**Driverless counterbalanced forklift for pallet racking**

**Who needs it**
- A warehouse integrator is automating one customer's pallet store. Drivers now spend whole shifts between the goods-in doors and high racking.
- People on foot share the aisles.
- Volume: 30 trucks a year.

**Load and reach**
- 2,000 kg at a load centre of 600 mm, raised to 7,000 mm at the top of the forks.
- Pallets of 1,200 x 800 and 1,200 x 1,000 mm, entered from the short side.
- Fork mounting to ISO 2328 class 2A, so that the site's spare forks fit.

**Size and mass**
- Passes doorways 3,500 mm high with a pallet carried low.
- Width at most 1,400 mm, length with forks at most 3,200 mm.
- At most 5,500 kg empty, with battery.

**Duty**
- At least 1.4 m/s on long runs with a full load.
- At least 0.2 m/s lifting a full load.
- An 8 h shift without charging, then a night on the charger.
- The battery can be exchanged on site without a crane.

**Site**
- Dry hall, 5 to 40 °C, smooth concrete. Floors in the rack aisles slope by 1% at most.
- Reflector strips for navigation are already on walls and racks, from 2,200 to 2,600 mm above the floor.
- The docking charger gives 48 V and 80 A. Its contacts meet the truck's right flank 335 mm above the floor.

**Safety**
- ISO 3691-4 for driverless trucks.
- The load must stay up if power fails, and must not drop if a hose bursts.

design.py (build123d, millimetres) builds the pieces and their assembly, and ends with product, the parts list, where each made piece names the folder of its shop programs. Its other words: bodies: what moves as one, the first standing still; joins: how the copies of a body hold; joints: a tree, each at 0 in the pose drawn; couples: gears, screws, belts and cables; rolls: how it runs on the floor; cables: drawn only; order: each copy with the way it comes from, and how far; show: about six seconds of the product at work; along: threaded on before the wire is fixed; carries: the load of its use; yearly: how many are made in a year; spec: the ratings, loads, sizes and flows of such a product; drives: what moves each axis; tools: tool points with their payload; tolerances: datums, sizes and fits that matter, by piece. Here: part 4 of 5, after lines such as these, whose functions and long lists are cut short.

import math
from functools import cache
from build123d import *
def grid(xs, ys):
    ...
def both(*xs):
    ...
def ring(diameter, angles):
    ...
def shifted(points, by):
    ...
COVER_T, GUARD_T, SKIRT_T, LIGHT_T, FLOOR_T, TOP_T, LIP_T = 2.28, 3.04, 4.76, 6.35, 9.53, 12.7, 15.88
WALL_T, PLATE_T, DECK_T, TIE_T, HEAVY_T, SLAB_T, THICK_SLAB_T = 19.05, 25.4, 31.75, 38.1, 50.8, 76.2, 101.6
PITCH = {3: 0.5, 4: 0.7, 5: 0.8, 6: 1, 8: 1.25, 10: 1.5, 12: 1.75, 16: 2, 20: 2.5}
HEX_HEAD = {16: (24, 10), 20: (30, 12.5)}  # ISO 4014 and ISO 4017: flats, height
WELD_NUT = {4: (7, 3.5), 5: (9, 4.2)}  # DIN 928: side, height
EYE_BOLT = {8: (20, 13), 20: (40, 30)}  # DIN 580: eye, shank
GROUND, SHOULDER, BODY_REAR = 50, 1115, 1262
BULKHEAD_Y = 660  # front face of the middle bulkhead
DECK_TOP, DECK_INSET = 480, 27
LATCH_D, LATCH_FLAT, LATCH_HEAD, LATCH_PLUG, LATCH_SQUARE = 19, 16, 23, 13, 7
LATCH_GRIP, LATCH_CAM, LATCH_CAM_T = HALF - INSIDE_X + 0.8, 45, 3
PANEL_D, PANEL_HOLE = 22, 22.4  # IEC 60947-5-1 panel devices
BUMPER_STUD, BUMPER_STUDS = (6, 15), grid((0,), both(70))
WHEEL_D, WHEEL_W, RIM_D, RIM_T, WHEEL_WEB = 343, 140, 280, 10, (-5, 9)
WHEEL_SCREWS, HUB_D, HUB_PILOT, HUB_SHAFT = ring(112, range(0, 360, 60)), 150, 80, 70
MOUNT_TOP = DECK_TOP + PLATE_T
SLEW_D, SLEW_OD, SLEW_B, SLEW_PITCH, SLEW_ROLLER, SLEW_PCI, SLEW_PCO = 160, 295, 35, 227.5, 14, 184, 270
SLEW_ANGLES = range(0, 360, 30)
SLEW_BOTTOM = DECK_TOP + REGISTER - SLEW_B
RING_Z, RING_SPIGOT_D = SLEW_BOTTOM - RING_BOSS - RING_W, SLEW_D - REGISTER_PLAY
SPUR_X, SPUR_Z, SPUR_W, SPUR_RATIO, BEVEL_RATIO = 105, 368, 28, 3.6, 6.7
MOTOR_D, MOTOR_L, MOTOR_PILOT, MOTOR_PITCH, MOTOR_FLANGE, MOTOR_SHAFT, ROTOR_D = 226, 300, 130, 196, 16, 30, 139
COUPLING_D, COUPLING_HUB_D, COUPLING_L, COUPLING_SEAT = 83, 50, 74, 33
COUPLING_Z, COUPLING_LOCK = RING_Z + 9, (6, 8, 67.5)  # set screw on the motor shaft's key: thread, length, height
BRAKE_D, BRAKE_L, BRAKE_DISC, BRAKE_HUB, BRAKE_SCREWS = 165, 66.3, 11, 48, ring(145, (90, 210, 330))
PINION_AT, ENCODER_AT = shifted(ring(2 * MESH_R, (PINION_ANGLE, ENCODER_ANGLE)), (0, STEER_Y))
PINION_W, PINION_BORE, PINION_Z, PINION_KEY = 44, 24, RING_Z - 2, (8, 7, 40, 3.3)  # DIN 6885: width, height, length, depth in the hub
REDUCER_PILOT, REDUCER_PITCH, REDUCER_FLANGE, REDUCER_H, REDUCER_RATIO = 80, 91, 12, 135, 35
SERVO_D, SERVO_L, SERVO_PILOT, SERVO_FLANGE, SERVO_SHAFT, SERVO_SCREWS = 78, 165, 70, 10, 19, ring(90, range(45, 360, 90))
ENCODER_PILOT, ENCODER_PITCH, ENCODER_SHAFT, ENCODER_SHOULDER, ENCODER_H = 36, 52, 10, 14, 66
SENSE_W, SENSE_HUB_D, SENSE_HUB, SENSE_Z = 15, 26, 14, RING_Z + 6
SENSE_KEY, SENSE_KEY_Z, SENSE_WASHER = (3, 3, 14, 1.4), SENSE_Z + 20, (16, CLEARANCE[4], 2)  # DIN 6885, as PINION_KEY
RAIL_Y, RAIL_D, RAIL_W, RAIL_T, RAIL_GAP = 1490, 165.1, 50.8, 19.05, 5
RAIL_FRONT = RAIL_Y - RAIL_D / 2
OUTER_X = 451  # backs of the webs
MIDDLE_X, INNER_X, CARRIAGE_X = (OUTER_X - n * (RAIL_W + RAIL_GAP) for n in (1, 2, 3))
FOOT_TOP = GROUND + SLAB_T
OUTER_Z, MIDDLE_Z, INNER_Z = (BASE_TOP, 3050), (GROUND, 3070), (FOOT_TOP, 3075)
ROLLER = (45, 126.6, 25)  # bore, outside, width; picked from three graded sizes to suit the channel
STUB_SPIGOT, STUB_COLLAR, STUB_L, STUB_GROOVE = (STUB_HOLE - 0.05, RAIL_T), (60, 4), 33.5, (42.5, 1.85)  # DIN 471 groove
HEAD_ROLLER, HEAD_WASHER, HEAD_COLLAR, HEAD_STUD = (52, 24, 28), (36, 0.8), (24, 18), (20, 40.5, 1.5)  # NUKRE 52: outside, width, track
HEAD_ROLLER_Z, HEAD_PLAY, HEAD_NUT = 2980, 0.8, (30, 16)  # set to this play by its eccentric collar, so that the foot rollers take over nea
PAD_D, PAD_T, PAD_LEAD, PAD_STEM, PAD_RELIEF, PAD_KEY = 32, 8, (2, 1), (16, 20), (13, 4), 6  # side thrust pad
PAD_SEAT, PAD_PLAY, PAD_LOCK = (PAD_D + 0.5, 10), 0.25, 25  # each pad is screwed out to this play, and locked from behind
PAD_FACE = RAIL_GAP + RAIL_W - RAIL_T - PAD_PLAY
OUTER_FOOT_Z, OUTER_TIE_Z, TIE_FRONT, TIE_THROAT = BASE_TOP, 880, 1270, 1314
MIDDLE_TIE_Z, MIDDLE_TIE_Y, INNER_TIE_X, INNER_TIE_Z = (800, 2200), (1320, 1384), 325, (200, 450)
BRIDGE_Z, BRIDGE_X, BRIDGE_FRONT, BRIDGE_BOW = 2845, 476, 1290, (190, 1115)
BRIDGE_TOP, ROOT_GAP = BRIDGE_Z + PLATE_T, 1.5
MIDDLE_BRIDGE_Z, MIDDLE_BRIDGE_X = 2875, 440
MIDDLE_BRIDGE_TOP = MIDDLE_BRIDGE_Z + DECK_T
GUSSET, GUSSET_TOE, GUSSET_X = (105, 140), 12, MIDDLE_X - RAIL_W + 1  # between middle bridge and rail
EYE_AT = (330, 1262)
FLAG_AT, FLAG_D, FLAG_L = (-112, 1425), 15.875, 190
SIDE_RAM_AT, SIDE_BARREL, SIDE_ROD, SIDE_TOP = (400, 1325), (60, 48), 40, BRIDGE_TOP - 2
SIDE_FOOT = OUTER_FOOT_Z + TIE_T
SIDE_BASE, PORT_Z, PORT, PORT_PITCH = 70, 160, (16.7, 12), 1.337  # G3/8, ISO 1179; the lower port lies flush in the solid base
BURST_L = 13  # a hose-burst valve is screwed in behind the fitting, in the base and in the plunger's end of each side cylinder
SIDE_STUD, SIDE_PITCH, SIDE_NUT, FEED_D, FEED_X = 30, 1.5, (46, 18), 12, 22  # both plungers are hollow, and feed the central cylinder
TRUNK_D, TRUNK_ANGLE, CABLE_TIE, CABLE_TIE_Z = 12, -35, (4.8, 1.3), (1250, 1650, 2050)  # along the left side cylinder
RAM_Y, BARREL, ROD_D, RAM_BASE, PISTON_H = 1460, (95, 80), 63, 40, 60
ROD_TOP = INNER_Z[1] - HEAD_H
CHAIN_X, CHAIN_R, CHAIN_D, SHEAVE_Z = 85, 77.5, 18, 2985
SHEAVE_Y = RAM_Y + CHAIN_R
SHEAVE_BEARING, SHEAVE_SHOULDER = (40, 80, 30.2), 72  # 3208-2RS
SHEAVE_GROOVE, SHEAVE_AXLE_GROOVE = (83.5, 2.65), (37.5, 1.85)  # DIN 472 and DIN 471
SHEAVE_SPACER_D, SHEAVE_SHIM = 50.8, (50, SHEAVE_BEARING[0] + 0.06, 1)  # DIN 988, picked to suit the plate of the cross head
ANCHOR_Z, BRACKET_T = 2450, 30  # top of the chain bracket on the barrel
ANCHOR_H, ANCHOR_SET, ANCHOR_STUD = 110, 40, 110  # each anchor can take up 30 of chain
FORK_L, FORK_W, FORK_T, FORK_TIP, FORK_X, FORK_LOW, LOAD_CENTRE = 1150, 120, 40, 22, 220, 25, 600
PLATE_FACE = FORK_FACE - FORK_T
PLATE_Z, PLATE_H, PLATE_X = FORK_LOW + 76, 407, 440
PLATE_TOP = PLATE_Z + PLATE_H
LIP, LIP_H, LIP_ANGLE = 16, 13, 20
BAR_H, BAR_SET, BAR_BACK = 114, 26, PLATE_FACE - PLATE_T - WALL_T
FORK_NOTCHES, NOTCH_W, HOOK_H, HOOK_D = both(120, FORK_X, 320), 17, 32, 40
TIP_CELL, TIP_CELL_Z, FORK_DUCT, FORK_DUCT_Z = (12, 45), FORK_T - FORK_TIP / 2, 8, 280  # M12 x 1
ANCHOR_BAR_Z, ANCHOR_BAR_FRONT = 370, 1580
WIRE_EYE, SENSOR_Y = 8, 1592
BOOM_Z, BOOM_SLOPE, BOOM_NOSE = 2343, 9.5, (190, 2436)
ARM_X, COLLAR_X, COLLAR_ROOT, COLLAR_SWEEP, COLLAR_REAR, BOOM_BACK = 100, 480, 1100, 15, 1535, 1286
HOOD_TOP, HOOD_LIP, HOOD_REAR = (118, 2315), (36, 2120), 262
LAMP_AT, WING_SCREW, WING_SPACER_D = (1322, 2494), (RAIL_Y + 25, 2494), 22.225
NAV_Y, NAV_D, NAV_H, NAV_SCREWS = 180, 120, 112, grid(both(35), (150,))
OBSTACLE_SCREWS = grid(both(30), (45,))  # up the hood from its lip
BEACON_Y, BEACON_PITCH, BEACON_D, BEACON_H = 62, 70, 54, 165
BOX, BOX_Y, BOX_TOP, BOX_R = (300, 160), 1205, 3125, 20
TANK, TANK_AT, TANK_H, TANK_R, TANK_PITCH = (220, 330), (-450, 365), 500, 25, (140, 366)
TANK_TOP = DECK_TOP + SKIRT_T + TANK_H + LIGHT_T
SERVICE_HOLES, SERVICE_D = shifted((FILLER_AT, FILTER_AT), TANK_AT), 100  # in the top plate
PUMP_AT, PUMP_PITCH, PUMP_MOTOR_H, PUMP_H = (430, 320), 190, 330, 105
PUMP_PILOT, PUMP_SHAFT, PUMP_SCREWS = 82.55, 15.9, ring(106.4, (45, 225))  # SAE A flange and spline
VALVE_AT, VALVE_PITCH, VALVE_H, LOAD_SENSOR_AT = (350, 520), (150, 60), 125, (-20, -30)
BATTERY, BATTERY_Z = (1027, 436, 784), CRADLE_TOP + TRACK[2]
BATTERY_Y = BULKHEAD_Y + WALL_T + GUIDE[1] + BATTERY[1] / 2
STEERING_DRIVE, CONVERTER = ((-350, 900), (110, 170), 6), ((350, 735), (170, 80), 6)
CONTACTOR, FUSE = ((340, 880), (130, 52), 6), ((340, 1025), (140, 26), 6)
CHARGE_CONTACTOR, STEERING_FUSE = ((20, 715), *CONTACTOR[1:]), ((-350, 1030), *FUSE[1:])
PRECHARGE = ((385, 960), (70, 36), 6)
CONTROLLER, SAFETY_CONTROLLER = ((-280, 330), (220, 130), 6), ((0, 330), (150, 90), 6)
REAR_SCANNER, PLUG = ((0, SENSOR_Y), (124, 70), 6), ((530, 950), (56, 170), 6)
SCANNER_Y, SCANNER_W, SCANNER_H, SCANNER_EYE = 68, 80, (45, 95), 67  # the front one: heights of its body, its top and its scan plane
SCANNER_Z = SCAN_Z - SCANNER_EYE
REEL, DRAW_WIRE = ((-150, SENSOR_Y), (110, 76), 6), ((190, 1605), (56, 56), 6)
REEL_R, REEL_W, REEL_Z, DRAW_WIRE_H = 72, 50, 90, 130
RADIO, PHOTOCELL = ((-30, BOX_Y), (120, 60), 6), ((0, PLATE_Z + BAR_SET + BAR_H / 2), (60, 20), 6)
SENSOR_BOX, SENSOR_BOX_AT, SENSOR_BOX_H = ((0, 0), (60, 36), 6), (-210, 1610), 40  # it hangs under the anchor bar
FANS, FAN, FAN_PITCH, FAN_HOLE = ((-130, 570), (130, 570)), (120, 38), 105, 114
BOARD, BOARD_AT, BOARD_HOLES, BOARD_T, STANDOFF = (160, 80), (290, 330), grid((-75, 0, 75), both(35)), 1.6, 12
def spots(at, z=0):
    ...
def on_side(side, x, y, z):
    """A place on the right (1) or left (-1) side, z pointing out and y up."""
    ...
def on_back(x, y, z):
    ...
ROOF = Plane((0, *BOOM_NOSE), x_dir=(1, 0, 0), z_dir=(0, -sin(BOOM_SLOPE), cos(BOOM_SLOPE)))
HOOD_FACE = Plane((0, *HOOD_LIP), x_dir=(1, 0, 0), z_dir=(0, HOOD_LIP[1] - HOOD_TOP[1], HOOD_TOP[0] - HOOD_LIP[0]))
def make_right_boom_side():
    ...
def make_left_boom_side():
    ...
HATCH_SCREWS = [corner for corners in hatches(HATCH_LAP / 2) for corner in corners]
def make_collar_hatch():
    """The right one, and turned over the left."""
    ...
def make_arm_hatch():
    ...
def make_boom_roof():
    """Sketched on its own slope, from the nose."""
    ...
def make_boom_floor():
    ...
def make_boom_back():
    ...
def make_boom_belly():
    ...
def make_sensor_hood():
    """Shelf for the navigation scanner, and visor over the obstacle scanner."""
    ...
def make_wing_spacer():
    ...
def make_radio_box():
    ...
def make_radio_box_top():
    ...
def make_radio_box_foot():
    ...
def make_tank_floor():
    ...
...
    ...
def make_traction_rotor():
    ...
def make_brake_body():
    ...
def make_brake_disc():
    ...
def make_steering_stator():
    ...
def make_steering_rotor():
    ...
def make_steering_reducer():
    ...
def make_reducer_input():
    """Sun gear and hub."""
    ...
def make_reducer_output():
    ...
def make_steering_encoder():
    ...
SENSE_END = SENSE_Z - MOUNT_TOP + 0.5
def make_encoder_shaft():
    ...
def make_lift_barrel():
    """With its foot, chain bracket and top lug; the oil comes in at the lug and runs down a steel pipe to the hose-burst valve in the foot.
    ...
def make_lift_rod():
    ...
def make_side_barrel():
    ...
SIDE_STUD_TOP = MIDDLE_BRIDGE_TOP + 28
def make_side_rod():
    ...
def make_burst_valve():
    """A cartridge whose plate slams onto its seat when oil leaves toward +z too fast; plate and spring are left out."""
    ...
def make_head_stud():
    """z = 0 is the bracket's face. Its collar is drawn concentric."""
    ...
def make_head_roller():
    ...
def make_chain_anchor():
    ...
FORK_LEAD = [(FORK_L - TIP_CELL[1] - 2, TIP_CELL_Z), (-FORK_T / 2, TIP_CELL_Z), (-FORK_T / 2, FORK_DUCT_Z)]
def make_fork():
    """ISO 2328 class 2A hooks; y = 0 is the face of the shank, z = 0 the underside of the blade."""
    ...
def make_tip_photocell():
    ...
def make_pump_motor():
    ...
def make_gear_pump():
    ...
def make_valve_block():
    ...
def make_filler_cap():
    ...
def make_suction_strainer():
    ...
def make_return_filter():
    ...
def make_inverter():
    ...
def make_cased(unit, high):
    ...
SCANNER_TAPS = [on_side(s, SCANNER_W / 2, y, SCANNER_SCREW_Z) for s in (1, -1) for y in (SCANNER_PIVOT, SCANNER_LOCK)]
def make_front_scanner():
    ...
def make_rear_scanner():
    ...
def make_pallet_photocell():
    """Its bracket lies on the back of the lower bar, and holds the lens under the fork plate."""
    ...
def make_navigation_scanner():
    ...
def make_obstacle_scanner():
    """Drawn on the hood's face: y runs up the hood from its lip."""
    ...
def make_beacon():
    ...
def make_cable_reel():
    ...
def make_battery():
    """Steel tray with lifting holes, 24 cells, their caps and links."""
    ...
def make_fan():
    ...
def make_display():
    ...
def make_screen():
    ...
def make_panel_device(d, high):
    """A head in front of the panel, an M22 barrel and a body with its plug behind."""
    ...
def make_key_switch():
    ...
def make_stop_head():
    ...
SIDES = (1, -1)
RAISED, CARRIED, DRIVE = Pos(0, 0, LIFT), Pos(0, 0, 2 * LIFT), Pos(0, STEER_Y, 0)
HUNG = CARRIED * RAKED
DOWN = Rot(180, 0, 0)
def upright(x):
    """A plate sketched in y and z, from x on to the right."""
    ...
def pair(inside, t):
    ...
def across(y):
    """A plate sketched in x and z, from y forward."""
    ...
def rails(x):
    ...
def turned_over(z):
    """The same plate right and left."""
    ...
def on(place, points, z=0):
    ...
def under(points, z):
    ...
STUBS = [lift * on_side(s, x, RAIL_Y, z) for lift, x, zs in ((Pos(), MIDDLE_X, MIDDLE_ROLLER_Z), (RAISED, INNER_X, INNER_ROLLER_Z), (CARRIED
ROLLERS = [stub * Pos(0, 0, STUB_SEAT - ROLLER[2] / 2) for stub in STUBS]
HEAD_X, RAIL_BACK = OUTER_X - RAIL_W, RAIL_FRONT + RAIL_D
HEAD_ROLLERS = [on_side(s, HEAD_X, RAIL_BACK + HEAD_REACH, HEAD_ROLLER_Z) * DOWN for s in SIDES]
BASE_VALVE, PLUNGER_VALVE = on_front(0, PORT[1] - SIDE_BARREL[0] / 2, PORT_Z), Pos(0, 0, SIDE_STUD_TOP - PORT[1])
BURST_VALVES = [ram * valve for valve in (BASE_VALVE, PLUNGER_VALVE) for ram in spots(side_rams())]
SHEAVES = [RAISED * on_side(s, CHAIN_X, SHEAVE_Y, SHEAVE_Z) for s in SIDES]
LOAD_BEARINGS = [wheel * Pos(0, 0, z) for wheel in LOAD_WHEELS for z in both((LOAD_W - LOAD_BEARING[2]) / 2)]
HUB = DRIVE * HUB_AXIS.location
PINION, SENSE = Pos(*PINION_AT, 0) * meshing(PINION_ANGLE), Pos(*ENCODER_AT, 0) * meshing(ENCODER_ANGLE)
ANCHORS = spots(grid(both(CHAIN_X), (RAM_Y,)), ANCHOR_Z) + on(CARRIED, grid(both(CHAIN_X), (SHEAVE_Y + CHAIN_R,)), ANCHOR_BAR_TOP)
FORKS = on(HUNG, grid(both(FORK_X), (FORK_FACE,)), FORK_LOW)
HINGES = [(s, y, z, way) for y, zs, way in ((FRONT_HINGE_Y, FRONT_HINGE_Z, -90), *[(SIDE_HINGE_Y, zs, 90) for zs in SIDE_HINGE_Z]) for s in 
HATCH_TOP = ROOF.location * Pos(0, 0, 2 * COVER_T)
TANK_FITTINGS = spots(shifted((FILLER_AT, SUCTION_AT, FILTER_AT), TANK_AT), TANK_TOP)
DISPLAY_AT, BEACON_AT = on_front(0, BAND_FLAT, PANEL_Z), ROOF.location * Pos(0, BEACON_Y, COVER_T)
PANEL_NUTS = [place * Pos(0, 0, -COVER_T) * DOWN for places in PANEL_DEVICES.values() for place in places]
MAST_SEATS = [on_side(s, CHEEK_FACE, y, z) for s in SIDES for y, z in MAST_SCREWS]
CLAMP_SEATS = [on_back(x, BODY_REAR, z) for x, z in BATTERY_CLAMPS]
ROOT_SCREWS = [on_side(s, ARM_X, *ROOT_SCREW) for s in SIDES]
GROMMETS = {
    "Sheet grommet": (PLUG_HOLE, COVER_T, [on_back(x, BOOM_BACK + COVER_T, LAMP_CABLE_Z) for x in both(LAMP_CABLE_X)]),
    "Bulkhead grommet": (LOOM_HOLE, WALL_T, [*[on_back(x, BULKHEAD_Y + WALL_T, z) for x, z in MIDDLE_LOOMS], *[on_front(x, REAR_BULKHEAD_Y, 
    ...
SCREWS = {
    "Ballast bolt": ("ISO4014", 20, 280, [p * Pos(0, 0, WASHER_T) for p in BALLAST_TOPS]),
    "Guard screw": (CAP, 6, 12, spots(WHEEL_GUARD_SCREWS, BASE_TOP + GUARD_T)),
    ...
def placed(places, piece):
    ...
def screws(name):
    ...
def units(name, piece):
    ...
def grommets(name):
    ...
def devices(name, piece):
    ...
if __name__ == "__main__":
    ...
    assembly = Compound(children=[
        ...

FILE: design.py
        DRIVE * Pos(0, 0, SLEW_BOTTOM) * make_slew_outer_ring(),  # Slewing bearing outer ring-1
        DRIVE * Pos(0, 0, SLEW_BOTTOM) * make_slew_inner_ring(),  # Slewing bearing inner ring-1
        DRIVE * Pos(0, 0, RING_Z) * make_ring_gear(),  # Ring gear-1
        DRIVE * make_gearbox_housing(),  # Gearbox housing-1
        DRIVE * make_gearbox_input(),  # Gearbox input pinion-1
        DRIVE * Pos(0, 0, COUPLING_Z) * make_motor_coupling(),  # Motor coupling-1
        DRIVE * Pos(-SPUR_X, 0, 0) * make_gearbox_layshaft(),  # Gearbox layshaft-1
        HUB * make_gearbox_hub(),  # Gearbox hub-1
        HUB * make_drive_rim(),  # Drive wheel rim-1
        HUB * make_tyre(WHEEL_D, RIM_D, WHEEL_W),  # Drive tyre-1
        DRIVE * Pos(0, 0, MOUNT_TOP) * make_traction_stator(),  # Traction motor stator-1
        DRIVE * Pos(0, 0, MOUNT_TOP) * make_traction_rotor(),  # Traction motor rotor-1
        DRIVE * Pos(0, 0, MOUNT_TOP + MOTOR_L) * make_brake_body(),  # Brake body-1
        DRIVE * Pos(0, 0, MOUNT_TOP + MOTOR_L) * make_brake_disc(),  # Brake disc-1
        Pos(*PINION_AT, MOUNT_TOP + REDUCER_H) * make_steering_stator(),  # Steering motor stator-1
        Pos(*PINION_AT, MOUNT_TOP + REDUCER_H) * make_steering_rotor(),  # Steering motor rotor-1
        Pos(*PINION_AT, MOUNT_TOP) * make_steering_reducer(),  # Steering reducer housing-1
        Pos(*PINION_AT, MOUNT_TOP) * make_reducer_input(),  # Steering reducer input-1
        PINION * Pos(0, 0, MOUNT_TOP) * make_reducer_output(),  # Steering reducer output-1
        PINION * Pos(0, 0, PINION_Z + PINION_W / 2) * make_key(PINION_BORE, PINION_KEY),  # Pinion key-1
        PINION * Pos(0, 0, PINION_Z) * make_steering_pinion(),  # Steering pinion-1
        PINION * Pos(0, 0, PINION_Z - 3) * make_pinion_washer(),  # Pinion washer-1
        Pos(*ENCODER_AT, MOUNT_TOP) * make_steering_encoder(),  # Steering encoder-1
        SENSE * Pos(0, 0, MOUNT_TOP) * make_encoder_shaft(),  # Steering encoder shaft-1
        SENSE * Pos(0, 0, SENSE_Z) * make_encoder_pinion(),  # Encoder pinion-1
        SENSE * Pos(0, 0, SENSE_KEY_Z) * make_key(ENCODER_SHAFT, SENSE_KEY),  # Encoder key-1
        SENSE * Pos(0, 0, SENSE_Z - SENSE_WASHER[2]) * sleeve(*SENSE_WASHER),  # Encoder washer-1
        *placed(rails(OUTER_X), make_outer_rail()),  # Outer rail
        Pos(0, 0, OUTER_FOOT_Z) * make_outer_foot(),  # Outer foot-1
        Pos(0, 0, OUTER_TIE_Z) * make_outer_tie(),  # Outer tie-1
        Pos(0, 0, BOOM_Z - HEAVY_T) * make_boom_tie(),  # Boom tie-1
        Pos(0, 0, BRIDGE_Z) * make_outer_bridge(),  # Outer bridge-1
        *placed([Pos(0, RAIL_BACK, HEAD_ROLLER_Z) * p for p in pair(HEAD_X, WALL_T)], make_head_bracket()),  # Head bracket
        *placed(HEAD_ROLLERS, make_head_stud()),  # Head roller stud
        *placed(HEAD_ROLLERS, make_head_roller()),  # Head roller
        *placed([p * DOWN * Pos(0, 0, WALL_T) for p in HEAD_ROLLERS], make_nut(HEAD_STUD[0], *HEAD_NUT)),  # Head roller nut
        *placed(spots(grid(both(EYE_AT[0]), EYE_AT[1:]), BRIDGE_TOP), make_eye_bolt(20)),  # Lifting eye
        *placed(MAST_SEATS, make_washer(16)),  # Mast washer
        *placed(spots(side_rams()), make_side_barrel()),  # Side cylinder barrel
        *placed(spots(side_rams()), make_side_rod()),  # Side cylinder rod
        *placed(BURST_VALVES, make_burst_valve()),  # Hose-burst valve
        *placed(spots(side_rams(), MIDDLE_BRIDGE_TOP), make_nut(SIDE_STUD, *SIDE_NUT)),  # Rod nut
        *placed([Pos(-SIDE_RAM_AT[0], SIDE_RAM_AT[1], z) * Rot(0, 0, TRUNK_ANGLE) for z in CABLE_TIE_Z], make_cable_tie()),  # Cable tie
        *placed(rails(MIDDLE_X), make_middle_rail()),  # Middle rail
        Pos(0, 0, GROUND) * make_middle_foot(),  # Middle foot-1
        *placed([Pos(0, 0, z) for z in MIDDLE_TIE_Z], make_middle_tie()),  # Middle tie
        Pos(0, 0, MIDDLE_BRIDGE_Z) * make_middle_bridge(),  # Middle bridge-1
        *placed([Pos(0, RAIL_FRONT, MIDDLE_BRIDGE_TOP) * p for p in pair(GUSSET_X, WALL_T)], make_bridge_gusset()),  # Bridge gusset
        Pos(0, 0, MIDDLE_BRIDGE_TOP) * make_lug_shim(),  # Lug shim-1
        Pos(0, RAM_Y, 0) * make_lift_barrel(),  # Lift cylinder barrel-1
        RAISED * Pos(0, RAM_Y, 0) * make_lift_rod(),  # Lift cylinder rod-1
        *placed([RAISED * p for p in rails(INNER_X)], make_inner_rail()),  # Inner rail
        RAISED * across(RAIL_FRONT) * make_inner_tie(),  # Inner tie-1
        RAISED * Pos(0, 0, INNER_Z[1]) * make_inner_crown(),  # Inner crown-1
        RAISED * upright(0) * make_cross_head(),  # Cross head-1
        RAISED * Pos(*FLAG_AT, INNER_Z[1]) * make_reference_rod(),  # Reference rod-1
        RAISED * on_side(1, 0, SHEAVE_Y, SHEAVE_Z) * make_sheave_axle(),  # Sheave axle-1
        *placed([RAISED * on_side(s, SLAB_T / 2, SHEAVE_Y, SHEAVE_Z) for s in SIDES], sleeve(*SHEAVE_SHIM)),  # Sheave shim
        *placed([p * Pos(0, 0, -SHEAVE_SEAT - SHEAVE_SPACER[2]) for p in SHEAVES], make_sheave_spacer()),  # Sheave spacer
        *placed(SHEAVES, make_chain_sheave()),  # Chain sheave
        *placed(SHEAVES, make_bearing_ring(SHEAVE_BEARING, False)),  # Sheave bearing inner ring
        *placed(SHEAVES, make_bearing_ring(SHEAVE_BEARING, True)),  # Sheave bearing outer ring
        *placed([p * Pos(0, 0, SHEAVE_SEAT) for p in SHEAVES], make_circlip(SHEAVE_GROOVE[0], 2.5, -7, -8.5, 10)),  # Sheave circlip
        *placed([p * Pos(0, 0, SHEAVE_SEAT) for p in SHEAVES], make_circlip(SHEAVE_AXLE_GROOVE[0], 1.75, 4.4, 6, 5)),  # Axle circlip
        *placed(STUBS, make_roller_stub()),  # Roller stub
        *placed(ROLLERS, make_bearing_ring(ROLLER, False)),  # Mast roller inner ring
        *placed(ROLLERS, make_bearing_ring(ROLLER, True)),  # Mast roller
        *placed([p * Pos(0, 0, STUB_SEAT) for p in STUBS], make_circlip(STUB_GROOVE[0], 1.75, 4.7, 6.7, 5.6)),  # Roller circlip
        *placed([p * Pos(0, 0, PAD_FACE) for p in STUBS], make_thrust_pad()),  # Thrust pad
        *placed(ANCHORS, make_chain_anchor()),  # Chain anchor
        *placed([p * Pos(0, 0, -t) * DOWN for p, t in zip(ANCHORS, (BRACKET_T, BRACKET_T, TIE_T, TIE_T))], make_nut(20, HEX_HEAD[20][0], 20)),  # Anchor lock nut
        *placed(ANCHORS, make_nut(20, HEX_HEAD[20][0], 10)),  # Anchor jam nut
        *placed([CARRIED * p for p in pair(CARRIAGE_X - PLATE_T, PLATE_T)], make_carriage_cheek()),  # Carriage cheek
        *placed([HUNG * Pos(0, 0, z) * across(BAR_BACK + WALL_T) for z in (PLATE_Z + BAR_SET, PLATE_TOP - BAR_SET - BAR_H)], make_carriage_bar()),  # Carriage bar
        HUNG * Pos(0, 0, PLATE_Z) * across(PLATE_FACE) * make_fork_plate(),  # Fork plate-1
        CARRIED * Pos(0, 0, ANCHOR_BAR_Z) * make_anchor_bar(),  # Anchor bar-1
        HUNG * across(BAR_BACK + FLOOR_T) * make_backrest(),  # Backrest-1
        CARRIED * Pos(*DRAW_WIRE[0], ANCHOR_BAR_Z) * DOWN * make_eye_bolt(WIRE_EYE),  # Draw-wire eye-1
        *placed(FORKS, make_fork()),  # Fork
        *placed([p * on_back(0, *FORK_LEAD[0]) for p in FORKS], make_tip_photocell()),  # Fork tip photocell
        Pos() * make_right_boom_side(),  # Right boom side-1
        Pos() * make_left_boom_side(),  # Left boom side-1
        *placed([p * Pos(0, 0, -COVER_T) * DOWN for p in ROOT_SCREWS], make_weld_nut(5)),  # Root nut
        ROOF.location * make_boom_roof(),  # Boom roof-1
        *placed(on(BEACON_AT * DOWN, grid(both(BEACON_PITCH / 2), (0,)), COVER_T), make_weld_nut(4)),  # Beacon nut
        *placed([ROOF.location * p for p in under(HATCH_SCREWS, 0)], make_weld_nut(5)),  # Hatch nut
        *placed([HATCH_TOP * p for p in turned_over(-COVER_T / 2)], make_collar_hatch()),  # Collar hatch
        HATCH_TOP * Pos(0, 0, -COVER_T / 2) * make_arm_hatch(),  # Arm hatch-1
        Pos(0, 0, BOOM_Z) * make_boom_floor(),  # Boom floor-1
        across(BOOM_BACK + COVER_T) * make_boom_back(),  # Boom back-1
        Pos() * make_boom_belly(),  # Boom belly-1

        Pos() * make_sensor_hood(),  # Sensor hood-1
        *placed([on_side(s, OUTER_X, *WING_SCREW) for s in SIDES], make_wing_spacer()),  # Wing spacer
        Pos(0, NAV_Y, HOOD_TOP[1]) * make_navigation_scanner(),  # Navigation scanner-1
        HOOD_FACE.location * make_obstacle_scanner(),  # Obstacle camera-1
        BEACON_AT * make_beacon(),  # Beacon-1
        Pos(0, BOX_Y, BRIDGE_TOP) * make_radio_box(),  # Radio box-1
        Pos(0, BOX_Y, BOX_TOP - COVER_T) * make_radio_box_top(),  # Radio box top-1
        Pos(0, BOX_Y, BRIDGE_TOP) * make_radio_box_foot(),  # Radio box foot-1
        Pos(*TANK_AT, DECK_TOP) * make_tank_floor(),  # Tank floor-1
        Pos(*TANK_AT, DECK_TOP + SKIRT_T) * make_tank_wall(),  # Tank wall-1
        Pos(*TANK_AT, TANK_TOP - LIGHT_T) * make_tank_top(),  # Tank top-1
        TANK_FITTINGS[0] * make_filler_cap(),  # Filler cap-1
        TANK_FITTINGS[1] * make_suction_strainer(),  # Suction strainer-1
        TANK_FITTINGS[2] * make_return_filter(),  # Return filter-1
        Pos(*PUMP_AT, DECK_TOP) * make_pump_motor(),  # Pump motor-1
        Pos(*PUMP_AT, DECK_TOP + PUMP_MOTOR_H) * make_gear_pump(),  # Gear pump-1
        Pos(*VALVE_AT, DECK_TOP) * make_valve_block(),  # Valve block-1
        Pos(0, BATTERY_Y, BATTERY_Z) * make_battery(),  # Battery-1
        *placed(CLAMP_SEATS, make_nut(16, HEX_HEAD[16][0], 8)),  # Battery clamp nut
        across(BULKHEAD_Y) * make_cooling_plate(),  # Cooling plate-1
        *units("Inverter", make_inverter()),  # Inverter
        *units("Steering drive", make_cased(STEERING_DRIVE, 62)),  # Steering drive
        *units("Converter", make_cased(CONVERTER, 62)),  # Converter
        *units("Main contactor", make_cased(CONTACTOR, 90)),  # Main contactor
        *units("Main fuse", make_cased(FUSE, 70)),  # Main fuse
        *units("Charge contactor", make_cased(CHARGE_CONTACTOR, 90)),  # Charge contactor
        *units("Steering fuse", make_cased(STEERING_FUSE, 70)),  # Steering fuse
        *units("Precharge relay", make_cased(PRECHARGE, 36)),  # Precharge relay
        *units("Vehicle controller", make_cased(CONTROLLER, 60)),  # Vehicle controller
        *units("Safety controller", make_cased(SAFETY_CONTROLLER, 100)),  # Safety controller
        Pos(0, SCANNER_Y, SCANNER_Z) * make_front_scanner(),  # Safety laser scanner-1
        *units("Rear safety scanner", make_rear_scanner()),  # Rear safety scanner
        *units("Battery connector", make_cased(PLUG, 60)),  # Battery connector
        *units("Cable reel", make_cable_reel()),  # Cable reel
        *units("Draw-wire encoder", make_cased(DRAW_WIRE, DRAW_WIRE_H)),  # Draw-wire encoder
        *units("Radio", make_cased(RADIO, 110)),  # Radio
        *units("Pallet photocell", make_pallet_photocell()),  # Pallet photocell
        *units("Sensor box", make_cased(SENSOR_BOX, SENSOR_BOX_H)),  # Sensor box
        *placed(spots(FANS, SHOULDER), make_fan()),  # Fan
        *placed(spots(shifted(BOARD_HOLES, BOARD_AT), SHOULDER), make_standoff()),  # Standoff
        Pos(*BOARD_AT, SHOULDER + STANDOFF) * make_output_board(),  # Output board-1
        DISPLAY_AT * make_display(),  # Control panel-1
        DISPLAY_AT * make_screen(),  # Control panel screen-1
        *devices("Key switch", make_key_switch()),  # Key switch
        *devices("Pendant socket", make_panel_device(44, 18)),  # Pendant socket
        *devices("Emergency stop button", make_panel_device(60, 4)),  # Emergency stop button
        *devices("Emergency stop button", make_stop_head()),  # Emergency stop head
        *devices("Reset button", make_panel_device(30, 10)),  # Reset button
        *devices("Turn lamp", make_panel_device(56, 14)),  # Turn lamp
        *devices("Sounder", make_panel_device(60, 10)),  # Sounder
        *devices("Reference photocell", make_panel_device(28, 4)),  # Reference photocell
        *devices("Antenna", make_panel_device(70, 35)),  # Antenna
        *placed(PANEL_NUTS, make_nut(PANEL_D, 26, 2.5)),  # Panel nut
        *grommets("Sheet grommet"),  # Sheet grommet
        *grommets("Bulkhead grommet"),  # Bulkhead grommet
        *grommets("Deck grommet"),  # Deck grommet
        *grommets("Top plate grommet"),  # Top plate grommet
        *grommets("Boom floor grommet"),  # Boom floor grommet
        *grommets("Roof grommet"),  # Roof grommet
        *grommets("Bridge grommet"),  # Bridge grommet
        *placed(spots(SERVICE_HOLES, SHOULDER), make_grommet(SERVICE_D, TOP_T, blind=True)),  # Service plug
        *screws("Ballast bolt"),  # Ballast bolt
        *screws("Guard screw"),  # Guard screw
        *screws("Scanner bracket screw"),  # Scanner bracket screw
        *screws("Scanner screw, thread lock"),  # Scanner screw, thread lock
        *screws("Skirt screw, thread lock"),  # Skirt screw, thread lock
        *screws("Reflector screw"),  # Reflector screw
        *screws("Top plate screw"),  # Top plate screw
        *screws("Strip screw"),  # Strip screw
        *screws("Lid screw"),  # Lid screw
        *screws("Latch screw"),  # Latch screw
        *screws("Door stop screw"),  # Door stop screw
        *screws("Tape switch screw, thread lock"),  # Tape switch screw, thread lock
        *screws("Collector screw"),  # Collector screw
        *screws("Wheel cover screw, thread lock"),  # Wheel cover screw, thread lock
        *screws("Clip screw, thread lock"),  # Clip screw, thread lock
        *screws("Axle screw"),  # Axle screw
        *screws("Mounting screw"),  # Mounting screw
        *screws("Outer ring screw"),  # Outer ring screw
        *screws("Ring gear screw"),  # Ring gear screw
        *screws("Gearbox screw"),  # Gearbox screw
        *screws("Wheel screw, thread lock"),  # Wheel screw, thread lock
        *screws("Motor screw"),  # Motor screw
        *screws("Coupling screw"),  # Coupling screw
        *screws("Brake screw"),  # Brake screw
        *screws("Reducer screw"),  # Reducer screw
        *screws("Steering motor screw"),  # Steering motor screw
        *screws("Pinion screw, thread lock"),  # Pinion screw, thread lock
        *screws("Encoder screw"),  # Encoder screw
        *screws("Encoder pinion screw, thread lock"),  # Encoder pinion screw, thread lock
        *screws("Mast screw"),  # Mast screw
        *screws("Side cylinder screw"),  # Side cylinder screw
        *screws("Cylinder foot screw"),  # Cylinder foot screw
        *screws("Cylinder lug screw"),  # Cylinder lug screw
        *screws("Rod screw"),  # Rod screw
        *screws("Pad lock screw"),  # Pad lock screw
        *screws("Backrest screw"),  # Backrest screw
        *screws("Fork stop screw"),  # Fork stop screw
        *screws("Fork lock screw"),  # Fork lock screw
        *screws("Boom screw"),  # Boom screw
        *screws("Wing screw"),  # Wing screw
        *screws("Root screw, thread lock"),  # Root screw, thread lock
        *screws("Hatch screw, thread lock"),  # Hatch screw, thread lock
        *screws("Navigation scanner screw, thread lock"),  # Navigation scanner screw, thread lock
        *screws("Obstacle scanner screw, thread lock"),  # Obstacle scanner screw, thread lock
        *screws("Beacon screw"),  # Beacon screw
        *screws("Box screw"),  # Box screw
        *screws("Tank screw, thread lock"),  # Tank screw, thread lock
        *screws("Tank fitting screw"),  # Tank fitting screw
        *screws("Pump motor screw"),  # Pump motor screw
        *screws("Pump screw"),  # Pump screw
        *screws("Valve screw"),  # Valve screw
        *screws("Cooling plate screw"),  # Cooling plate screw
        *screws("Track screw"),  # Track screw
        *screws("Battery clamp screw"),  # Battery clamp screw
        *screws("Battery bar screw"),  # Battery bar screw
        *screws("Display screw"),  # Display screw
        *screws("Fan screw"),  # Fan screw
        *screws("Board screw"),  # Board screw
        *screws("Inverter screw"),  # Inverter screw
        *screws("Steering drive screw"),  # Steering drive screw
        *screws("Converter screw"),  # Converter screw
        *screws("Main contactor screw"),  # Main contactor screw
        *screws("Main fuse screw"),  # Main fuse screw
        *screws("Charge contactor screw"),  # Charge contactor screw
        *screws("Steering fuse screw"),  # Steering fuse screw
        *screws("Precharge relay screw"),  # Precharge relay screw
        *screws("Vehicle controller screw"),  # Vehicle controller screw
        *screws("Safety controller screw"),  # Safety controller screw
        *screws("Rear safety scanner screw"),  # Rear safety scanner screw
        *screws("Battery connector screw"),  # Battery connector screw
        *screws("Cable reel screw"),  # Cable reel screw
        *screws("Draw-wire encoder screw"),  # Draw-wire encoder screw
        *screws("Radio screw"),  # Radio screw
        *screws("Pallet photocell screw"),  # Pallet photocell screw
        *screws("Sensor box screw"),  # Sensor box screw
    ])


# ================================================================ product
YELLOW, GREY, BLACK, STEEL, ZINC = "#dfe22e paint", "#3c3c40 paint", "black plastic", "steel", "zinc steel"
S235, S355, DC01, C45, ALLOY = "mild steel S235", "structural steel S355", "steel DC01", "steel C45", "alloy steel 42CrMo4"
MADE = {
    (S355, GREY): [
        "Base plate", "Side plate", "Wheel plate", "Middle bulkhead", "Rear bulkhead", "Drive deck", "Battery cradle", "Mast cheek", "Mounting plate",
        "Outer rail", "Outer foot", "Outer tie", "Boom tie", "Outer bridge", "Middle rail", "Middle foot", "Middle tie", "Middle bridge", "Bridge gusset",
        "Inner rail", "Inner tie", "Inner crown", "Cross head", "Carriage cheek", "Carriage bar", "Fork plate", "Anchor bar", "Head bracket"],
    (S235, GREY): [
        "Fender", "Wheel cover", "Ballast slab", "Thick ballast slab", "Top plate", "Front skirt", "Right skirt", "Left skirt",
        "Battery guide", "Battery bar", "Battery stop", "Backrest", "Reference rod", "Tank floor", "Tank top", "Front sill", "Conduit"],
    (DC01, GREY): ["Front band", "Rear band", "Tank wall", "Wheel guard", "Scanner bracket"],
    (DC01, YELLOW): [
        "Right front door", "Left front door", "Door cap", "Upper side door", "Lower side door", "Right boom side", "Left boom side",
        "Boom roof", "Boom back", "Boom belly", "Sensor hood", "Radio box", "Radio box top", "Collar hatch", "Arm hatch"],
    (S235, YELLOW): ["Centre strip", "Boom floor", "Radio box foot"],
    (S235, "blackened steel"): ["Wing spacer", "Sheave spacer", "Wheel spacer"],
    (DC01, "blackened steel"): ["Lug shim", "Mast shim"],
    (S355, STEEL): ["Roller stub"],
    (C45, "blackened steel"): ["Load axle", "Chain sheave", "Sheave axle"],
    (ALLOY, STEEL): ["Ring gear", "Steering pinion"],
    (C45, STEEL): ["Encoder pinion"],
    ("phosphor bronze", "bronze"): ["Thrust pad"],
    ("aluminium 6061-T6", "aluminium"): ["Cooling plate"],
    ("ABS", YELLOW): ["Lid"],
    ("ABS", BLACK): ["Lid pad"],
    ("FR4", "green plastic"): ["Output board"],
}


def bought(name, finish, grams, material=STEEL, threads=()):
    return {"bought": name, "finish": finish, "material": material, "grams": grams, **({"threads": list(threads)} if threads else {})}


def thread(male, d, low, high, at=((0, 0),), pitch=None):
    return [{"male": male, "d": d, "pitch": pitch or PITCH[d], "from": [x, y, high], "to": [x, y, low]} for x, y in at]


def tapped(d, depth, places, pitch=None):
    """Threads that run from these faces inward."""
    return [{"male": False, "d": d, "pitch": pitch or PITCH[d], "from": list(place.position), "to": list((place * Pos(0, 0, -depth)).position)} for place in places]


def port(valve):
    """The thread that takes a fitting, and behind it a hose-burst valve."""
    return tapped(PORT[0], PORT[1] + BURST_L, [valve * Pos(0, 0, PORT[1])], PORT_PITCH)


def circlip(name, grams):
    return {**bought(name, "blackened steel", grams, "spring steel"), "flexible": True}


def rubber(name, grams):
    return {**bought(name, "black rubber", grams, "rubber"), "flexible": True}


def weld_nut(d):
    return bought(f"square weld nut DIN 928 M{d}", STEEL, d - 3, threads=thread(False, d, 0, WELD_NUT[d][1]))


def panel_device(name, finish, grams):
    return bought(name, finish, grams, "PA6", thread(True, PANEL_D, -12, 0, pitch=1))


PLANNED = {
    "Roller stub": {"threads": thread(False, PAD_STEM[0], -STUB_SPIGOT[1], STUB_L - PAD_SEAT[1])},
    "Thrust pad": {"threads": thread(True, PAD_STEM[0], -PAD_T - PAD_STEM[1], -PAD_T - PAD_RELIEF[1])},
}
GEARBOX = "spur and bevel wheel gearbox 24:1, 1500 N m, 32 kN wheel load, oil filled"
TRACTION_MOTOR = "AC traction motor 48 V 6 kW 27 N m 2150 rpm with two-channel encoder and thermistor"
STEERING_MOTOR, REDUCER = "servo motor 48 V 1 kW 3.2 N m 3000 rpm with encoder", "planetary reducer 35:1, 110 N m, 250 N m at the peak"
SLEWING_RING = "crossed roller slewing bearing 160 x 295 x 35, sealed"
BRAKE, ENCODER = "spring-applied brake 60 N m, 24 V 50 W", "absolute multiturn safety encoder 24 V, two channels, keyed shaft"
LIFT_RAM = "single-acting hydraulic cylinder, bore 80, rod 63, stroke 2320, 180 bar, with a hose-burst valve in its foot that closes at 70 L/min"
SIDE_RAM = "single-acting hydraulic feed-through plunger cylinder 40, stroke 2320, 180 bar, G3/8 ports in base and plunger end"
TRACK_ROLLER = "stud type track roller bearing NUKRE 52 with eccentric collar, sealed"
MAST_ROLLER, WHEEL_BEARING, SHEAVE_BALLS = "mast roller bearing 45 x 126.6 x 25, sealed", "ball bearing 6212-2RS", "double-row ball bearing 3208-2RS"
DRIVE_WHEEL, LOAD_WHEEL = "drive wheel 343 x 140, polyurethane on steel, 3900 kg", "load wheel 330 x 114, polyurethane on steel, 3200 kg"
HINGE, LOCK, PANEL, STOP = "weld-on lift-off hinge 80 x 16", "quarter-turn cam lock with detent", "operator display 24 V 5 W", "emergency stop button 22 mm, two NC contacts"
ALUMINIUM, DARK, AMBER = "aluminium", "#2a2a2c plastic", "#f0a020 plastic"
BOUGHT = {
    "Hinge pin half": bought(HINGE, "#202022 paint", 75),
    "Hinge socket half": bought(HINGE, "#202022 paint", 50),
    "Latch barrel": bought(LOCK, YELLOW, 35, "zinc", thread(True, LATCH_D, -LATCH_L, 0, pitch=1)),
    "Latch plug": bought(LOCK, YELLOW, 35, "zinc", thread(False, 5, -LATCH_GRIP - LATCH_CAM_T + 0.2, 12 - LATCH_GRIP)),
    "Latch cam": bought("cam 45 x 3 with a square hole, for the lock", ZINC, 20),
    "Latch nut": bought("thin nut M19 x 1", ZINC, 4, threads=thread(False, LATCH_D, 0, 3, pitch=1)),
    "Corner reflector": bought("round reflector 48 with a centre hole", "#e8e8a0 plastic", 15, "acrylic"),
    "Tape switch": bought("safety edge switch 30 x 38, 1150 long with a bent end, 24 V, trips at 5 mm", "#303032 rubber", 900, "rubber EPDM"),
    "Rear bumper": bought("safety bumper switch 116 x 180 x 26 on two studs, 24 V, trips at 3 mm", "#303032 rubber", 450, "rubber EPDM", thread(True, BUMPER_STUD[0], -BUMPER_STUD[1], 0, BUMPER_STUDS)),
    "Bumper nut": bought("prevailing torque nut M6, class 8", ZINC, 2.5, threads=thread(False, BUMPER_STUD[0], 0, 6)),
    "Lead clip": bought("cable clip, P shape, for a lead of 5 mm", ZINC, 4),
    "Charging collector": bought("charging collector, two poles, 48 V 80 A", "#34303e plastic", 900, "PA6"),
    "Load wheel rim": bought(LOAD_WHEEL, GREY, 22000),
    "Load tyre": bought(LOAD_WHEEL, "#4a3a2c rubber", 3700, "TPU"),
    "Wheel bearing inner ring": bought(WHEEL_BEARING, STEEL, 360),
    "Wheel bearing outer ring": bought(WHEEL_BEARING, STEEL, 420),
    "Slewing bearing outer ring": bought(SLEWING_RING, STEEL, 6400),
    "Slewing bearing inner ring": bought(SLEWING_RING, STEEL, 5000, threads=thread(False, 10, 0, SLEW_B, ring(SLEW_PCI, SLEW_ANGLES))),
    "Gearbox housing": bought(GEARBOX, "#50555a paint", 46000, "cast iron"),
    "Gearbox input pinion": bought(GEARBOX, STEEL, 800),
    "Gearbox layshaft": bought(GEARBOX, STEEL, 4500),
    "Motor coupling": bought("curved-tooth coupling, all steel, keyed bores 30, for 0.4 mm of offset, 250 N m", STEEL, 1700, threads=[
        {"male": False, "d": COUPLING_LOCK[0], "pitch": PITCH[COUPLING_LOCK[0]], "from": [0, COUPLING_HUB_D / 2, COUPLING_LOCK[2]], "to": [0, KEY_BACK, COUPLING_LOCK[2]]}]),
    "Gearbox hub": bought(GEARBOX, STEEL, 11500, threads=thread(False, 12, HUB_BACK, WHEEL_WEB[0], WHEEL_SCREWS)),
    "Drive wheel rim": bought(DRIVE_WHEEL, GREY, 14800),
    "Drive tyre": bought(DRIVE_WHEEL, "#4a3a2c rubber", 4900, "TPU"),
    "Traction motor stator": bought(TRACTION_MOTOR, ALUMINIUM, 36000, threads=thread(False, 8, MOTOR_L - 20, MOTOR_L, BRAKE_SCREWS)),
    "Traction motor rotor": bought(TRACTION_MOTOR, STEEL, 21000),
    "Brake body": bought(BRAKE, "blackened steel", 6800),
    "Brake disc": bought(BRAKE, STEEL, 600),
    "Steering motor stator": bought(STEERING_MOTOR, "black paint", 2700),
    "Steering motor rotor": bought(STEERING_MOTOR, STEEL, 1100),
    "Steering reducer housing": bought(REDUCER, STEEL, 5500, threads=thread(False, 6, REDUCER_H - 14, REDUCER_H, SERVO_SCREWS)),
    "Steering reducer input": bought(REDUCER, STEEL, 300),
    "Steering reducer output": bought(REDUCER, STEEL, 1300, threads=thread(False, 10, PINION_Z - MOUNT_TOP + 0.5, PINION_Z - MOUNT_TOP + 24)),
    "Pinion key": bought("parallel key DIN 6885 A 8 x 7 x 40", STEEL, 17),
    "Pinion washer": bought("shaft end washer 11 x 36 x 3", ZINC, 22),
    "Steering encoder": bought(ENCODER, ALUMINIUM, 280, ALUMINIUM),
    "Steering encoder shaft": bought(ENCODER, STEEL, 110, threads=thread(False, 4, SENSE_END, SENSE_END + 12)),
    "Encoder key": bought("parallel key DIN 6885 A 3 x 3 x 14", STEEL, 1),
    "Encoder washer": bought("shaft end washer 4.5 x 16 x 2", ZINC, 3),
    "Lifting eye": bought("eye bolt DIN 580 M20", GREY, 450, threads=thread(True, 20, -EYE_BOLT[20][1], 0)),  # for the mast alone, not for the whole truck
    "Draw-wire eye": bought("eye bolt DIN 580 M8", ZINC, 60, threads=thread(True, WIRE_EYE, -EYE_BOLT[WIRE_EYE][1], 0)),
    "Side cylinder barrel": bought(SIDE_RAM, GREY, 25000, threads=thread(False, 12, SIDE_FOOT, SIDE_FOOT + 26) + port(BASE_VALVE)),
    "Side cylinder rod": bought(SIDE_RAM, "chrome", 18000, threads=thread(True, SIDE_STUD, MIDDLE_BRIDGE_Z, SIDE_STUD_TOP, pitch=SIDE_PITCH) + port(PLUNGER_VALVE)),
    # twice the flow of a lift; the load sinks at 0.46 m/s at most before they shut, within the 0.6 of ISO 3691-1
    "Hose-burst valve": bought("hose-burst valve cartridge G3/8, 350 bar, closes at 35 L/min", ZINC, 15, threads=thread(True, PORT[0], -BURST_L, 0, pitch=PORT_PITCH)),
    "Head roller stud": bought(TRACK_ROLLER, STEEL, 240, threads=thread(True, HEAD_STUD[0], -HEAD_STUD[1], -HEAD_COLLAR[1], pitch=HEAD_STUD[2])),
    "Head roller": bought(TRACK_ROLLER, STEEL, 250),
    "Head roller nut": bought("prevailing torque nut M20 x 1.5, class 10", ZINC, 60, threads=thread(False, HEAD_STUD[0], 0, HEAD_NUT[1], pitch=HEAD_STUD[2])),
    "Rod nut": bought("thin prevailing torque nut M30 x 1.5", ZINC, 150, threads=thread(False, SIDE_STUD, 0, SIDE_NUT[1], pitch=SIDE_PITCH)),
    "Lift cylinder barrel": bought(LIFT_RAM, GREY, 60000),
    "Lift cylinder rod": bought(LIFT_RAM, "#58585c paint", 40000, threads=thread(False, 16, ROD_TOP - 34, ROD_TOP)),
    "Sheave bearing inner ring": bought(SHEAVE_BALLS, STEEL, 270),
    "Sheave bearing outer ring": bought(SHEAVE_BALLS, STEEL, 330),
    "Sheave circlip": circlip("bore circlip DIN 472 80 x 2.5, groove 83.5 x 2.65", 24),
    "Sheave shim": bought("shim ring 40 x 50 x 1, steel, DIN 988", STEEL, 5.5),
    "Axle circlip": circlip("shaft circlip DIN 471 40 x 1.75, groove 37.5 x 1.85", 6),
    "Mast roller inner ring": bought(MAST_ROLLER, STEEL, 800),
    "Mast roller": bought(MAST_ROLLER, STEEL, 1200),
    "Roller circlip": circlip("shaft circlip DIN 471 45 x 1.75, groove 42.5 x 1.85", 7.2),
    "Chain anchor": bought("leaf chain anchor bolt M20 for BL 644", ZINC, 700, threads=thread(True, 20, ANCHOR_SET - ANCHOR_STUD, ANCHOR_SET)),
    "Anchor lock nut": bought("prevailing torque nut M20, class 10", ZINC, 70, threads=thread(False, 20, 0, 20)),
    "Anchor jam nut": {"bought": "ISO4035 M20"},
    "Fork": bought("forged sensor fork ISO 2328 class 2A, 1150 x 120 x 40, 1250 kg at 600, with a seat in its tip", GREY, 57000, ALLOY, [
        *thread(False, 16, PLATE_TOP - FORK_LOW, PLATE_TOP - FORK_LOW + HOOK_H, [(0, -FORK_T - LIP / 2)]),
        {"male": False, "d": TIP_CELL[0], "pitch": 1, "from": [0, FORK_L, TIP_CELL_Z], "to": [0, *FORK_LEAD[0]]}]),
    "Fork tip photocell": bought("photocell M12 x 1 with background suppression, 24 V 1 W", "chrome", 25, "brass", thread(True, TIP_CELL[0], 0, TIP_CELL[1], pitch=1)),
    "Navigation scanner": bought("navigation laser scanner 24 V 8 W", "#4a4038 plastic", 1200, ALUMINIUM, thread(False, 5, 0, 12, shifted(NAV_SCREWS, (0, -NAV_Y)))),
    "Obstacle camera": bought("3D obstacle camera 24 V 10 W", BLACK, 1100, ALUMINIUM, thread(False, 5, -COVER_T - 12, -COVER_T, OBSTACLE_SCREWS)),
    "Beacon": bought("LED beacon 24 V 3 W", "#dcd8ec plastic", 250, "PC"),
    "Filler cap": bought("tank filler with breather and dipstick", BLACK, 250, "PA6"),
    "Suction strainer": bought("tank suction strainer G1, 50 L/min", ZINC, 700),
    "Return filter": bought("tank return filter G3/4, 60 L/min", BLACK, 900, ALUMINIUM),
    "Pump motor": bought("AC pump motor 48 V 9 kW with encoder and thermistor", ALUMINIUM, 48000, threads=thread(False, 10, PUMP_MOTOR_H - 22, PUMP_MOTOR_H, PUMP_SCREWS)),
    "Gear pump": bought("gear pump 14 cm3, 35 L/min, 210 bar", ALUMINIUM, 3800, ALUMINIUM),
    "Valve block": bought("lift valve block: check, relief 150 bar, holding and proportional lowering valve, coils 24 V 20 W, pressure sensor", ALUMINIUM, 4800, ALUMINIUM),
    "Battery": bought("valve-regulated gel lead-acid traction battery 48 V 545 Ah in its steel tray", "#303438 paint", 900000),
    "Roller track": bought("battery roller track 1120 x 70 x 50, 800 kg", ZINC, 8000),
    "Inverter": bought("AC motor inverter 48 V 350 A with safe torque off", DARK, 4000, ALUMINIUM),
    "Steering drive": bought("servo drive 48 V 60 A with safe torque off", DARK, 1200, ALUMINIUM),
    "Converter": bought("DC-DC converter 48 V to 24 V 400 W, fused, with a remote input", ALUMINIUM, 1100, ALUMINIUM),
    "Main contactor": bought("two-pole contactor 48 V 400 A with a mirror contact, coil 24 V 12 W", BLACK, 1300, "PA6"),
    "Main fuse": bought("fuse 80 V 300 A in a covered holder", BLACK, 350, "PA6"),
    "Charge contactor": bought("two-pole contactor 48 V 150 A with a 100 A fuse, coil 24 V 12 W", BLACK, 1000, "PA6"),
    "Steering fuse": bought("fuse 80 V 63 A in a covered holder", BLACK, 300, "PA6"),
    "Precharge relay": bought("two-pole precharge relay 48 V 10 A with a 10 ohm 50 W resistor, coil 24 V 2 W", BLACK, 180, "PA6"),
    "Vehicle controller": bought("vehicle navigation controller 24 V 20 W", ALUMINIUM, 1600, ALUMINIUM),
    "Safety controller": bought("safety controller 24 V 8 W with speed monitor, and two-pole safe outputs of 2.5 A with fast discharge", "#e6c419 plastic", 700, "PC"),
    "Safety laser scanner": bought("safety laser scanner 270 degrees, 24 V 7 W", BLACK, 800, ALUMINIUM, tapped(5, 12, SCANNER_TAPS)),
    "Rear safety scanner": bought("low safety laser scanner 24 V 5 W", BLACK, 700, ALUMINIUM),
    "Battery connector": bought("battery connector DIN 43589 320 A, keyed", BLACK, 700, "PA6"),
    "Cable reel": bought("spring cable reel, 8 m, with slip ring and terminal box", GREY, 3500),
    "Draw-wire encoder": bought("draw-wire absolute safety encoder, 8 m, 24 V", GREY, 1200, ALUMINIUM),
    "Radio": bought("radio client and I/O hub 24 V 10 W, for an outside antenna", ALUMINIUM, 700, ALUMINIUM),
    "Pallet photocell": bought("pallet photocell 24 V 1 W on its bracket", BLACK, 250, "PA6"),
    "Sensor box": bought("sensor distribution box 24 V, three sockets and a strain relief", BLACK, 150, "PA6"),
    "Fan": bought("fan 120 x 38, 24 V 6 W", BLACK, 250, "PA6"),
    "Standoff": bought("hexagon standoff M3 x 12, male and female", "brass", 3, "brass", thread(True, 3, -6, 0) + thread(False, 3, STANDOFF - 8, STANDOFF)),
    "Control panel": bought(PANEL, "#b8b8bc plastic", 700, "PC"),
    "Control panel screen": bought(PANEL, "#202838 plastic", 30, "glass"),
    "Key switch": panel_device("key switch 22 mm, 24 V", "#b8b8bc plastic", 90),
    "Pendant socket": panel_device("pendant socket 22 mm with cap, 8 poles", "#d0d0d4 plastic", 60),
    "Emergency stop button": panel_device(STOP, "#e8e4b0 plastic", 60),
    "Emergency stop head": bought(STOP, "#c0281e plastic", 20, "PA6"),
    "Reset button": panel_device("push button 22 mm, 24 V", "#d0d8e8 plastic", 40),
    "Turn lamp": panel_device("LED turn lamp 24 V 2 W", AMBER, 50),
    "Sounder": panel_device("sounder 24 V 2 W", "#8a8c30 plastic", 60),
    "Reference photocell": panel_device("photocell M22, 24 V 1 W", BLACK, 50),
    "Antenna": panel_device("dome antenna 2.4 and 5 GHz", DARK, 90),
    # in the plates over 13 thick they are rings of U-section edge strip
    **{name: rubber(f"rubber push-in grommet for a hole of {d} mm in a panel of {t:.1f} mm", round(d * (t + 8) / 90)) for name, (d, t, _) in GROMMETS.items()},
    "Conduit bush": rubber("rubber push-in cable bush for square tube 25.4 x 3", 3),
    "Service plug": rubber("rubber push-in blanking grommet for a hole of 100 mm in a panel of 12.7 mm", 50),
    "Side plug": rubber("rubber push-in blanking grommet for a hole of 24 mm in a panel of 19.1 mm", 8),
    "Lid washer": bought("self-adhesive rubber washer 6 x 16, 4 thick when free", "black rubber", 1, "rubber"),
    "Cable tie": {**bought("cable tie 4.8 x 300, cut off at the head", BLACK, 1.8, "PA6"), "flexible": True},
    "Front door buffer": bought("self-adhesive foam pad 30 x 30, 50 thick when free", "black rubber", 6, "foam"),
    "Side door buffer": bought("self-adhesive foam pad 15 x 40, 25 thick when free", "black rubber", 2, "foam"),
    "Lid nut": weld_nut(5),
    "Display nut": weld_nut(4),
    "Beacon nut": weld_nut(4),
    "Root nut": weld_nut(5),
    "Hatch nut": weld_nut(5),
    "Mast dowel": {"bought": "ISO2338 16x40"},
    "Ballast washer": {"bought": "ISO7089 M20"},
    "Mast washer": {"bought": "ISO7089 M16"},
    "Battery clamp nut": {"bought": "ISO4035 M16"},
    "Panel nut": bought("thin nut M22 x 1", BLACK, 1, "PA6", thread(False, PANEL_D, 0, 2.5, pitch=1)),
    **{name: {"bought": f"{standard} M{d}x{length}"} for name, (standard, d, length, _) in SCREWS.items()},
    "Ballast bolt": bought("hexagon bolt ISO 4014 M20 x 280, class 8.8", ZINC, 750, threads=thread(True, 20, -280, -215)),
}

RIGHT, LEFT, FRONT, BACK, UP, BELOW = [1, 0, 0], [-1, 0, 0], [0, -1, 0], [0, 1, 0], [0, 0, 1], [0, 0, -1]


def some(name, *numbers):
    return [f"{name}-{n}" for n in numbers]


def each(number, *names):
    return [f"{name}-{number}" for name in names]


def every(name):
    return some(name, *range(1, len(SCREWS[name][3]) + 1))


def spot(place):
    return [round(v, 3) for v in place.position]


def outward(place, way=1):
    return [round(way * v, 5) for v in Plane(place).z_dir]


def joined(how, copy, *others):
    return [[copy, other, how] for other in others]


def hinge(name, base, at, axis, **more):
    return {"name": name, "type": "hinge", "on": base, "moves": name, "at": list(at), "axis": axis, **more}


def slide(name, base, body, low, high, **more):
    return {"name": name, "type": "slide", "on": base, "moves": body, "at": [0, RAIL_Y, FOOT_TOP], "axis": UP, "range": [low, high], **more}


# ---------------------------------------------------------------- what moves as one
STAGES = ("middle stage", "inner stage", "carriage")
STUB_HOSTS = [f"{name}-{n}" for name in ("Middle rail", "Inner rail", "Carriage cheek") for n in (1, 1, 2, 2)]
HANDS = ("right", "left")
DOORS = ["Right front door-1", "Left front door-1", *some("Upper side door", 1, 2), *some("Lower side door", 1, 2)]
HATCH_NUTS = some("Hatch nut", *range(1, len(HATCH_SCREWS) + 1))
DOOR_NAMES = [f"{hand} {kind}" for kind in ("front", "upper", "lower") for hand in HANDS]


def stub_set(stage):
    return [copy for n in range(4 * stage + 1, 4 * stage + 5) for copy in each(n, "Roller stub", "Mast roller inner ring", "Roller circlip", "Thrust pad", "Pad lock screw")]


bodies = {
    "chassis": ["Base plate-1"],
    "steering": [*each(1, "Slewing bearing inner ring", "Ring gear", "Gearbox housing"), *every("Ring gear screw"), *every("Gearbox screw")],
    "traction": [*each(1, "Gearbox hub", "Drive wheel rim", "Drive tyre"), *every("Wheel screw, thread lock")],
    "layshaft": ["Gearbox layshaft-1"],
    "rotor": each(1, "Traction motor rotor", "Motor coupling", "Coupling screw", "Gearbox input pinion", "Brake disc"),
    "steering rotor": each(1, "Steering motor rotor", "Steering reducer input"),
    "steering pinion": each(1, "Steering reducer output", "Pinion key", "Steering pinion", "Pinion washer", "Pinion screw, thread lock"),
    "encoder pinion": each(1, "Steering encoder shaft", "Encoder pinion", "Encoder key", "Encoder washer", "Encoder pinion screw, thread lock"),
    **{f"{hand} load wheel": [*each(n, "Load wheel rim", "Load tyre"), *some("Wheel bearing outer ring", 2 * n - 1, 2 * n)] for n, hand in enumerate(HANDS, 1)},
    "middle stage": [
        *[copy for n in (1, 2) for copy in each(n, "Middle rail", "Middle tie", "Bridge gusset", "Side cylinder rod", "Rod nut", "Chain anchor", "Anchor lock nut", "Anchor jam nut")],
        *each(1, "Middle foot", "Middle bridge", "Lug shim", "Lift cylinder barrel"), *some("Hose-burst valve", 3, 4), *every("Cylinder foot screw"), *every("Cylinder lug screw"), *stub_set(0)],
    "inner stage": [
        *[copy for n in (1, 2) for copy in each(n, "Inner rail", "Sheave shim", "Sheave spacer", "Sheave bearing inner ring", "Axle circlip")],
        *each(1, "Inner tie", "Inner crown", "Cross head", "Reference rod", "Sheave axle", "Lift cylinder rod", "Rod screw"), *stub_set(1)],
    "carriage": [
        *[copy for n in (1, 2) for copy in each(n, "Carriage cheek", "Carriage bar", "Fork", "Fork tip photocell", "Fork lock screw", "Fork stop screw")],
        *[copy for n in (3, 4) for copy in each(n, "Chain anchor", "Anchor lock nut", "Anchor jam nut")],
        *each(1, "Fork plate", "Anchor bar", "Backrest", "Pallet photocell", "Sensor box", "Draw-wire eye"), *every("Backrest screw"), *every("Pallet photocell screw"), *every("Sensor box screw"), *stub_set(2)],
    **{f"{hand} sheave": each(n, "Chain sheave", "Sheave bearing outer ring", "Sheave circlip") for n, hand in enumerate(HANDS, 1)},
    **{f"{hand} head roller": [f"Head roller-{n}"] for n, hand in enumerate(HANDS, 1)},
    **{f"roller {n}": [f"Mast roller-{n}"] for n in range(1, len(ROLLERS) + 1)},
    **{f"{name} door": [door, *some("Hinge socket half", 2 * n - 1, 2 * n), *each(n, "Latch barrel", "Latch nut"), *[f"Door cap-{n}"] * (n < 3)] for n, (name, door) in enumerate(zip(DOOR_NAMES, DOORS), 1)},
    **{f"{name} latch": each(n, "Latch plug", "Latch cam", "Latch screw") for n, name in enumerate(DOOR_NAMES, 1)},
}

joins = [
    *joined("weld", "Base plate-1", "Middle bulkhead-1", "Rear bulkhead-1", *some("Battery cradle", 1, 2)),
    *joined("weld", "Drive deck-1", "Middle bulkhead-1"),
    *joined("weld", "Middle bulkhead-1", *some("Battery guide", 1, 2)),
    *[join for n in (1, 2) for join in (
        *joined("weld", f"Side plate-{n}", *each(1, "Base plate", "Middle bulkhead", "Rear bulkhead", "Drive deck"), *some("Battery cradle", 1, 2)),
        *joined("weld", f"Mast cheek-{n}", "Rear bulkhead-1", "Base plate-1"),
        *joined("weld", f"Fender-{n}", *each(n, "Side plate", "Wheel plate", "Mast cheek"), "Rear bulkhead-1"),
        *joined("weld", f"Conduit-{n}", f"Fender-{n}", "Rear bulkhead-1"),
        *joined("glue", f"Conduit-{n}", f"Conduit bush-{n}"),
        *joined("weld", f"Wheel plate-{n}", f"Side plate-{n}"),
        *joined("weld", f"Battery bar-{n}", f"Battery stop-{n}"),
        *joined("weld", f"Bridge gusset-{n}", f"Middle rail-{n}", "Middle bridge-1"),
        *joined("press", f"Mast cheek-{n}", *some("Mast dowel", 2 * n - 1, 2 * n)),
        *joined("weld", f"Outer rail-{n}", *each(1, "Outer foot", "Outer tie", "Boom tie", "Outer bridge"), f"Head bracket-{n}"),
        *joined("weld", f"Middle rail-{n}", "Middle foot-1", "Middle bridge-1", *some("Middle tie", 1, 2)),
        *joined("weld", f"Inner rail-{n}", "Inner tie-1", "Inner crown-1"),
        *joined("weld", f"Carriage cheek-{n}", "Anchor bar-1", *some("Carriage bar", 1, 2)),
        *joined("weld", "Fork plate-1", f"Carriage bar-{n}"),
        *joined("weld", DOORS[n - 1], f"Door cap-{n}"),
        *joined("weld", ("Right boom side-1", "Left boom side-1")[n - 1], *each(1, "Boom roof", "Boom floor", "Boom back", "Boom belly", "Sensor hood"), f"Root nut-{n}"),
        *joined("glue", f"Side plate-{n}", *some("Side door buffer", n, n + 2)),
        *joined("press", f"Load wheel rim-{n}", *some("Wheel bearing outer ring", 2 * n - 1, 2 * n)),
        *joined("press", f"Chain sheave-{n}", f"Sheave bearing outer ring-{n}"))],
    *joined("weld", "Top plate-1", "Front band-1", "Rear band-1"),
    *joined("weld", "Front band-1", "Rear band-1"),
    *joined("weld", "Front band-1", *some("Display nut", 1, 2, 3, 4), *some("Lid nut", 1, 3)),
    *joined("weld", "Rear band-1", *some("Lid nut", 2, 4)),
    *joined("weld", "Boom roof-1", *some("Beacon nut", 1, 2), *HATCH_NUTS),
    *joined("weld", "Inner crown-1", "Cross head-1", "Reference rod-1"),
    *joined("glue", "Drive deck-1", *some("Front door buffer", 1, 2)),
    *joined("tie", "Side cylinder barrel-2", *some("Cable tie", 1, 2, 3)),
    *joined("weld", "Anchor bar-1", "Carriage bar-2"),
    *joined("glue", "Lid-1", *some("Lid pad", 1, 2, 3, 4)),
    *joined("glue", "Front band-1", *some("Lid washer", 1, 3)),
    *joined("glue", "Rear band-1", *some("Lid washer", 2, 4)),
    *[[f"Wheel spacer-{n}", f"Wheel bearing inner ring-{n}", "press"] for n in range(1, len(LOAD_BEARINGS) + 1)],
    *joined("weld", "Boom floor-1", "Boom back-1"),
    *joined("weld", "Radio box-1", "Radio box top-1", "Radio box foot-1"),
    *joined("weld", "Tank wall-1", "Tank floor-1", "Tank top-1"),
    *[[f"Hinge pin half-{n}", f"Side plate-{1 + (s < 0)}", "weld"] for n, (s, *_) in enumerate(HINGES, 1)],
    *[[f"Hinge socket half-{n + 1}", DOORS[n // 2], "weld"] for n in range(len(HINGES))],
    *[[f"Roller stub-{n}", host, "weld"] for n, host in enumerate(STUB_HOSTS, 1)],
]

DOOR_SWING, LATCH_TURN = 120, 90
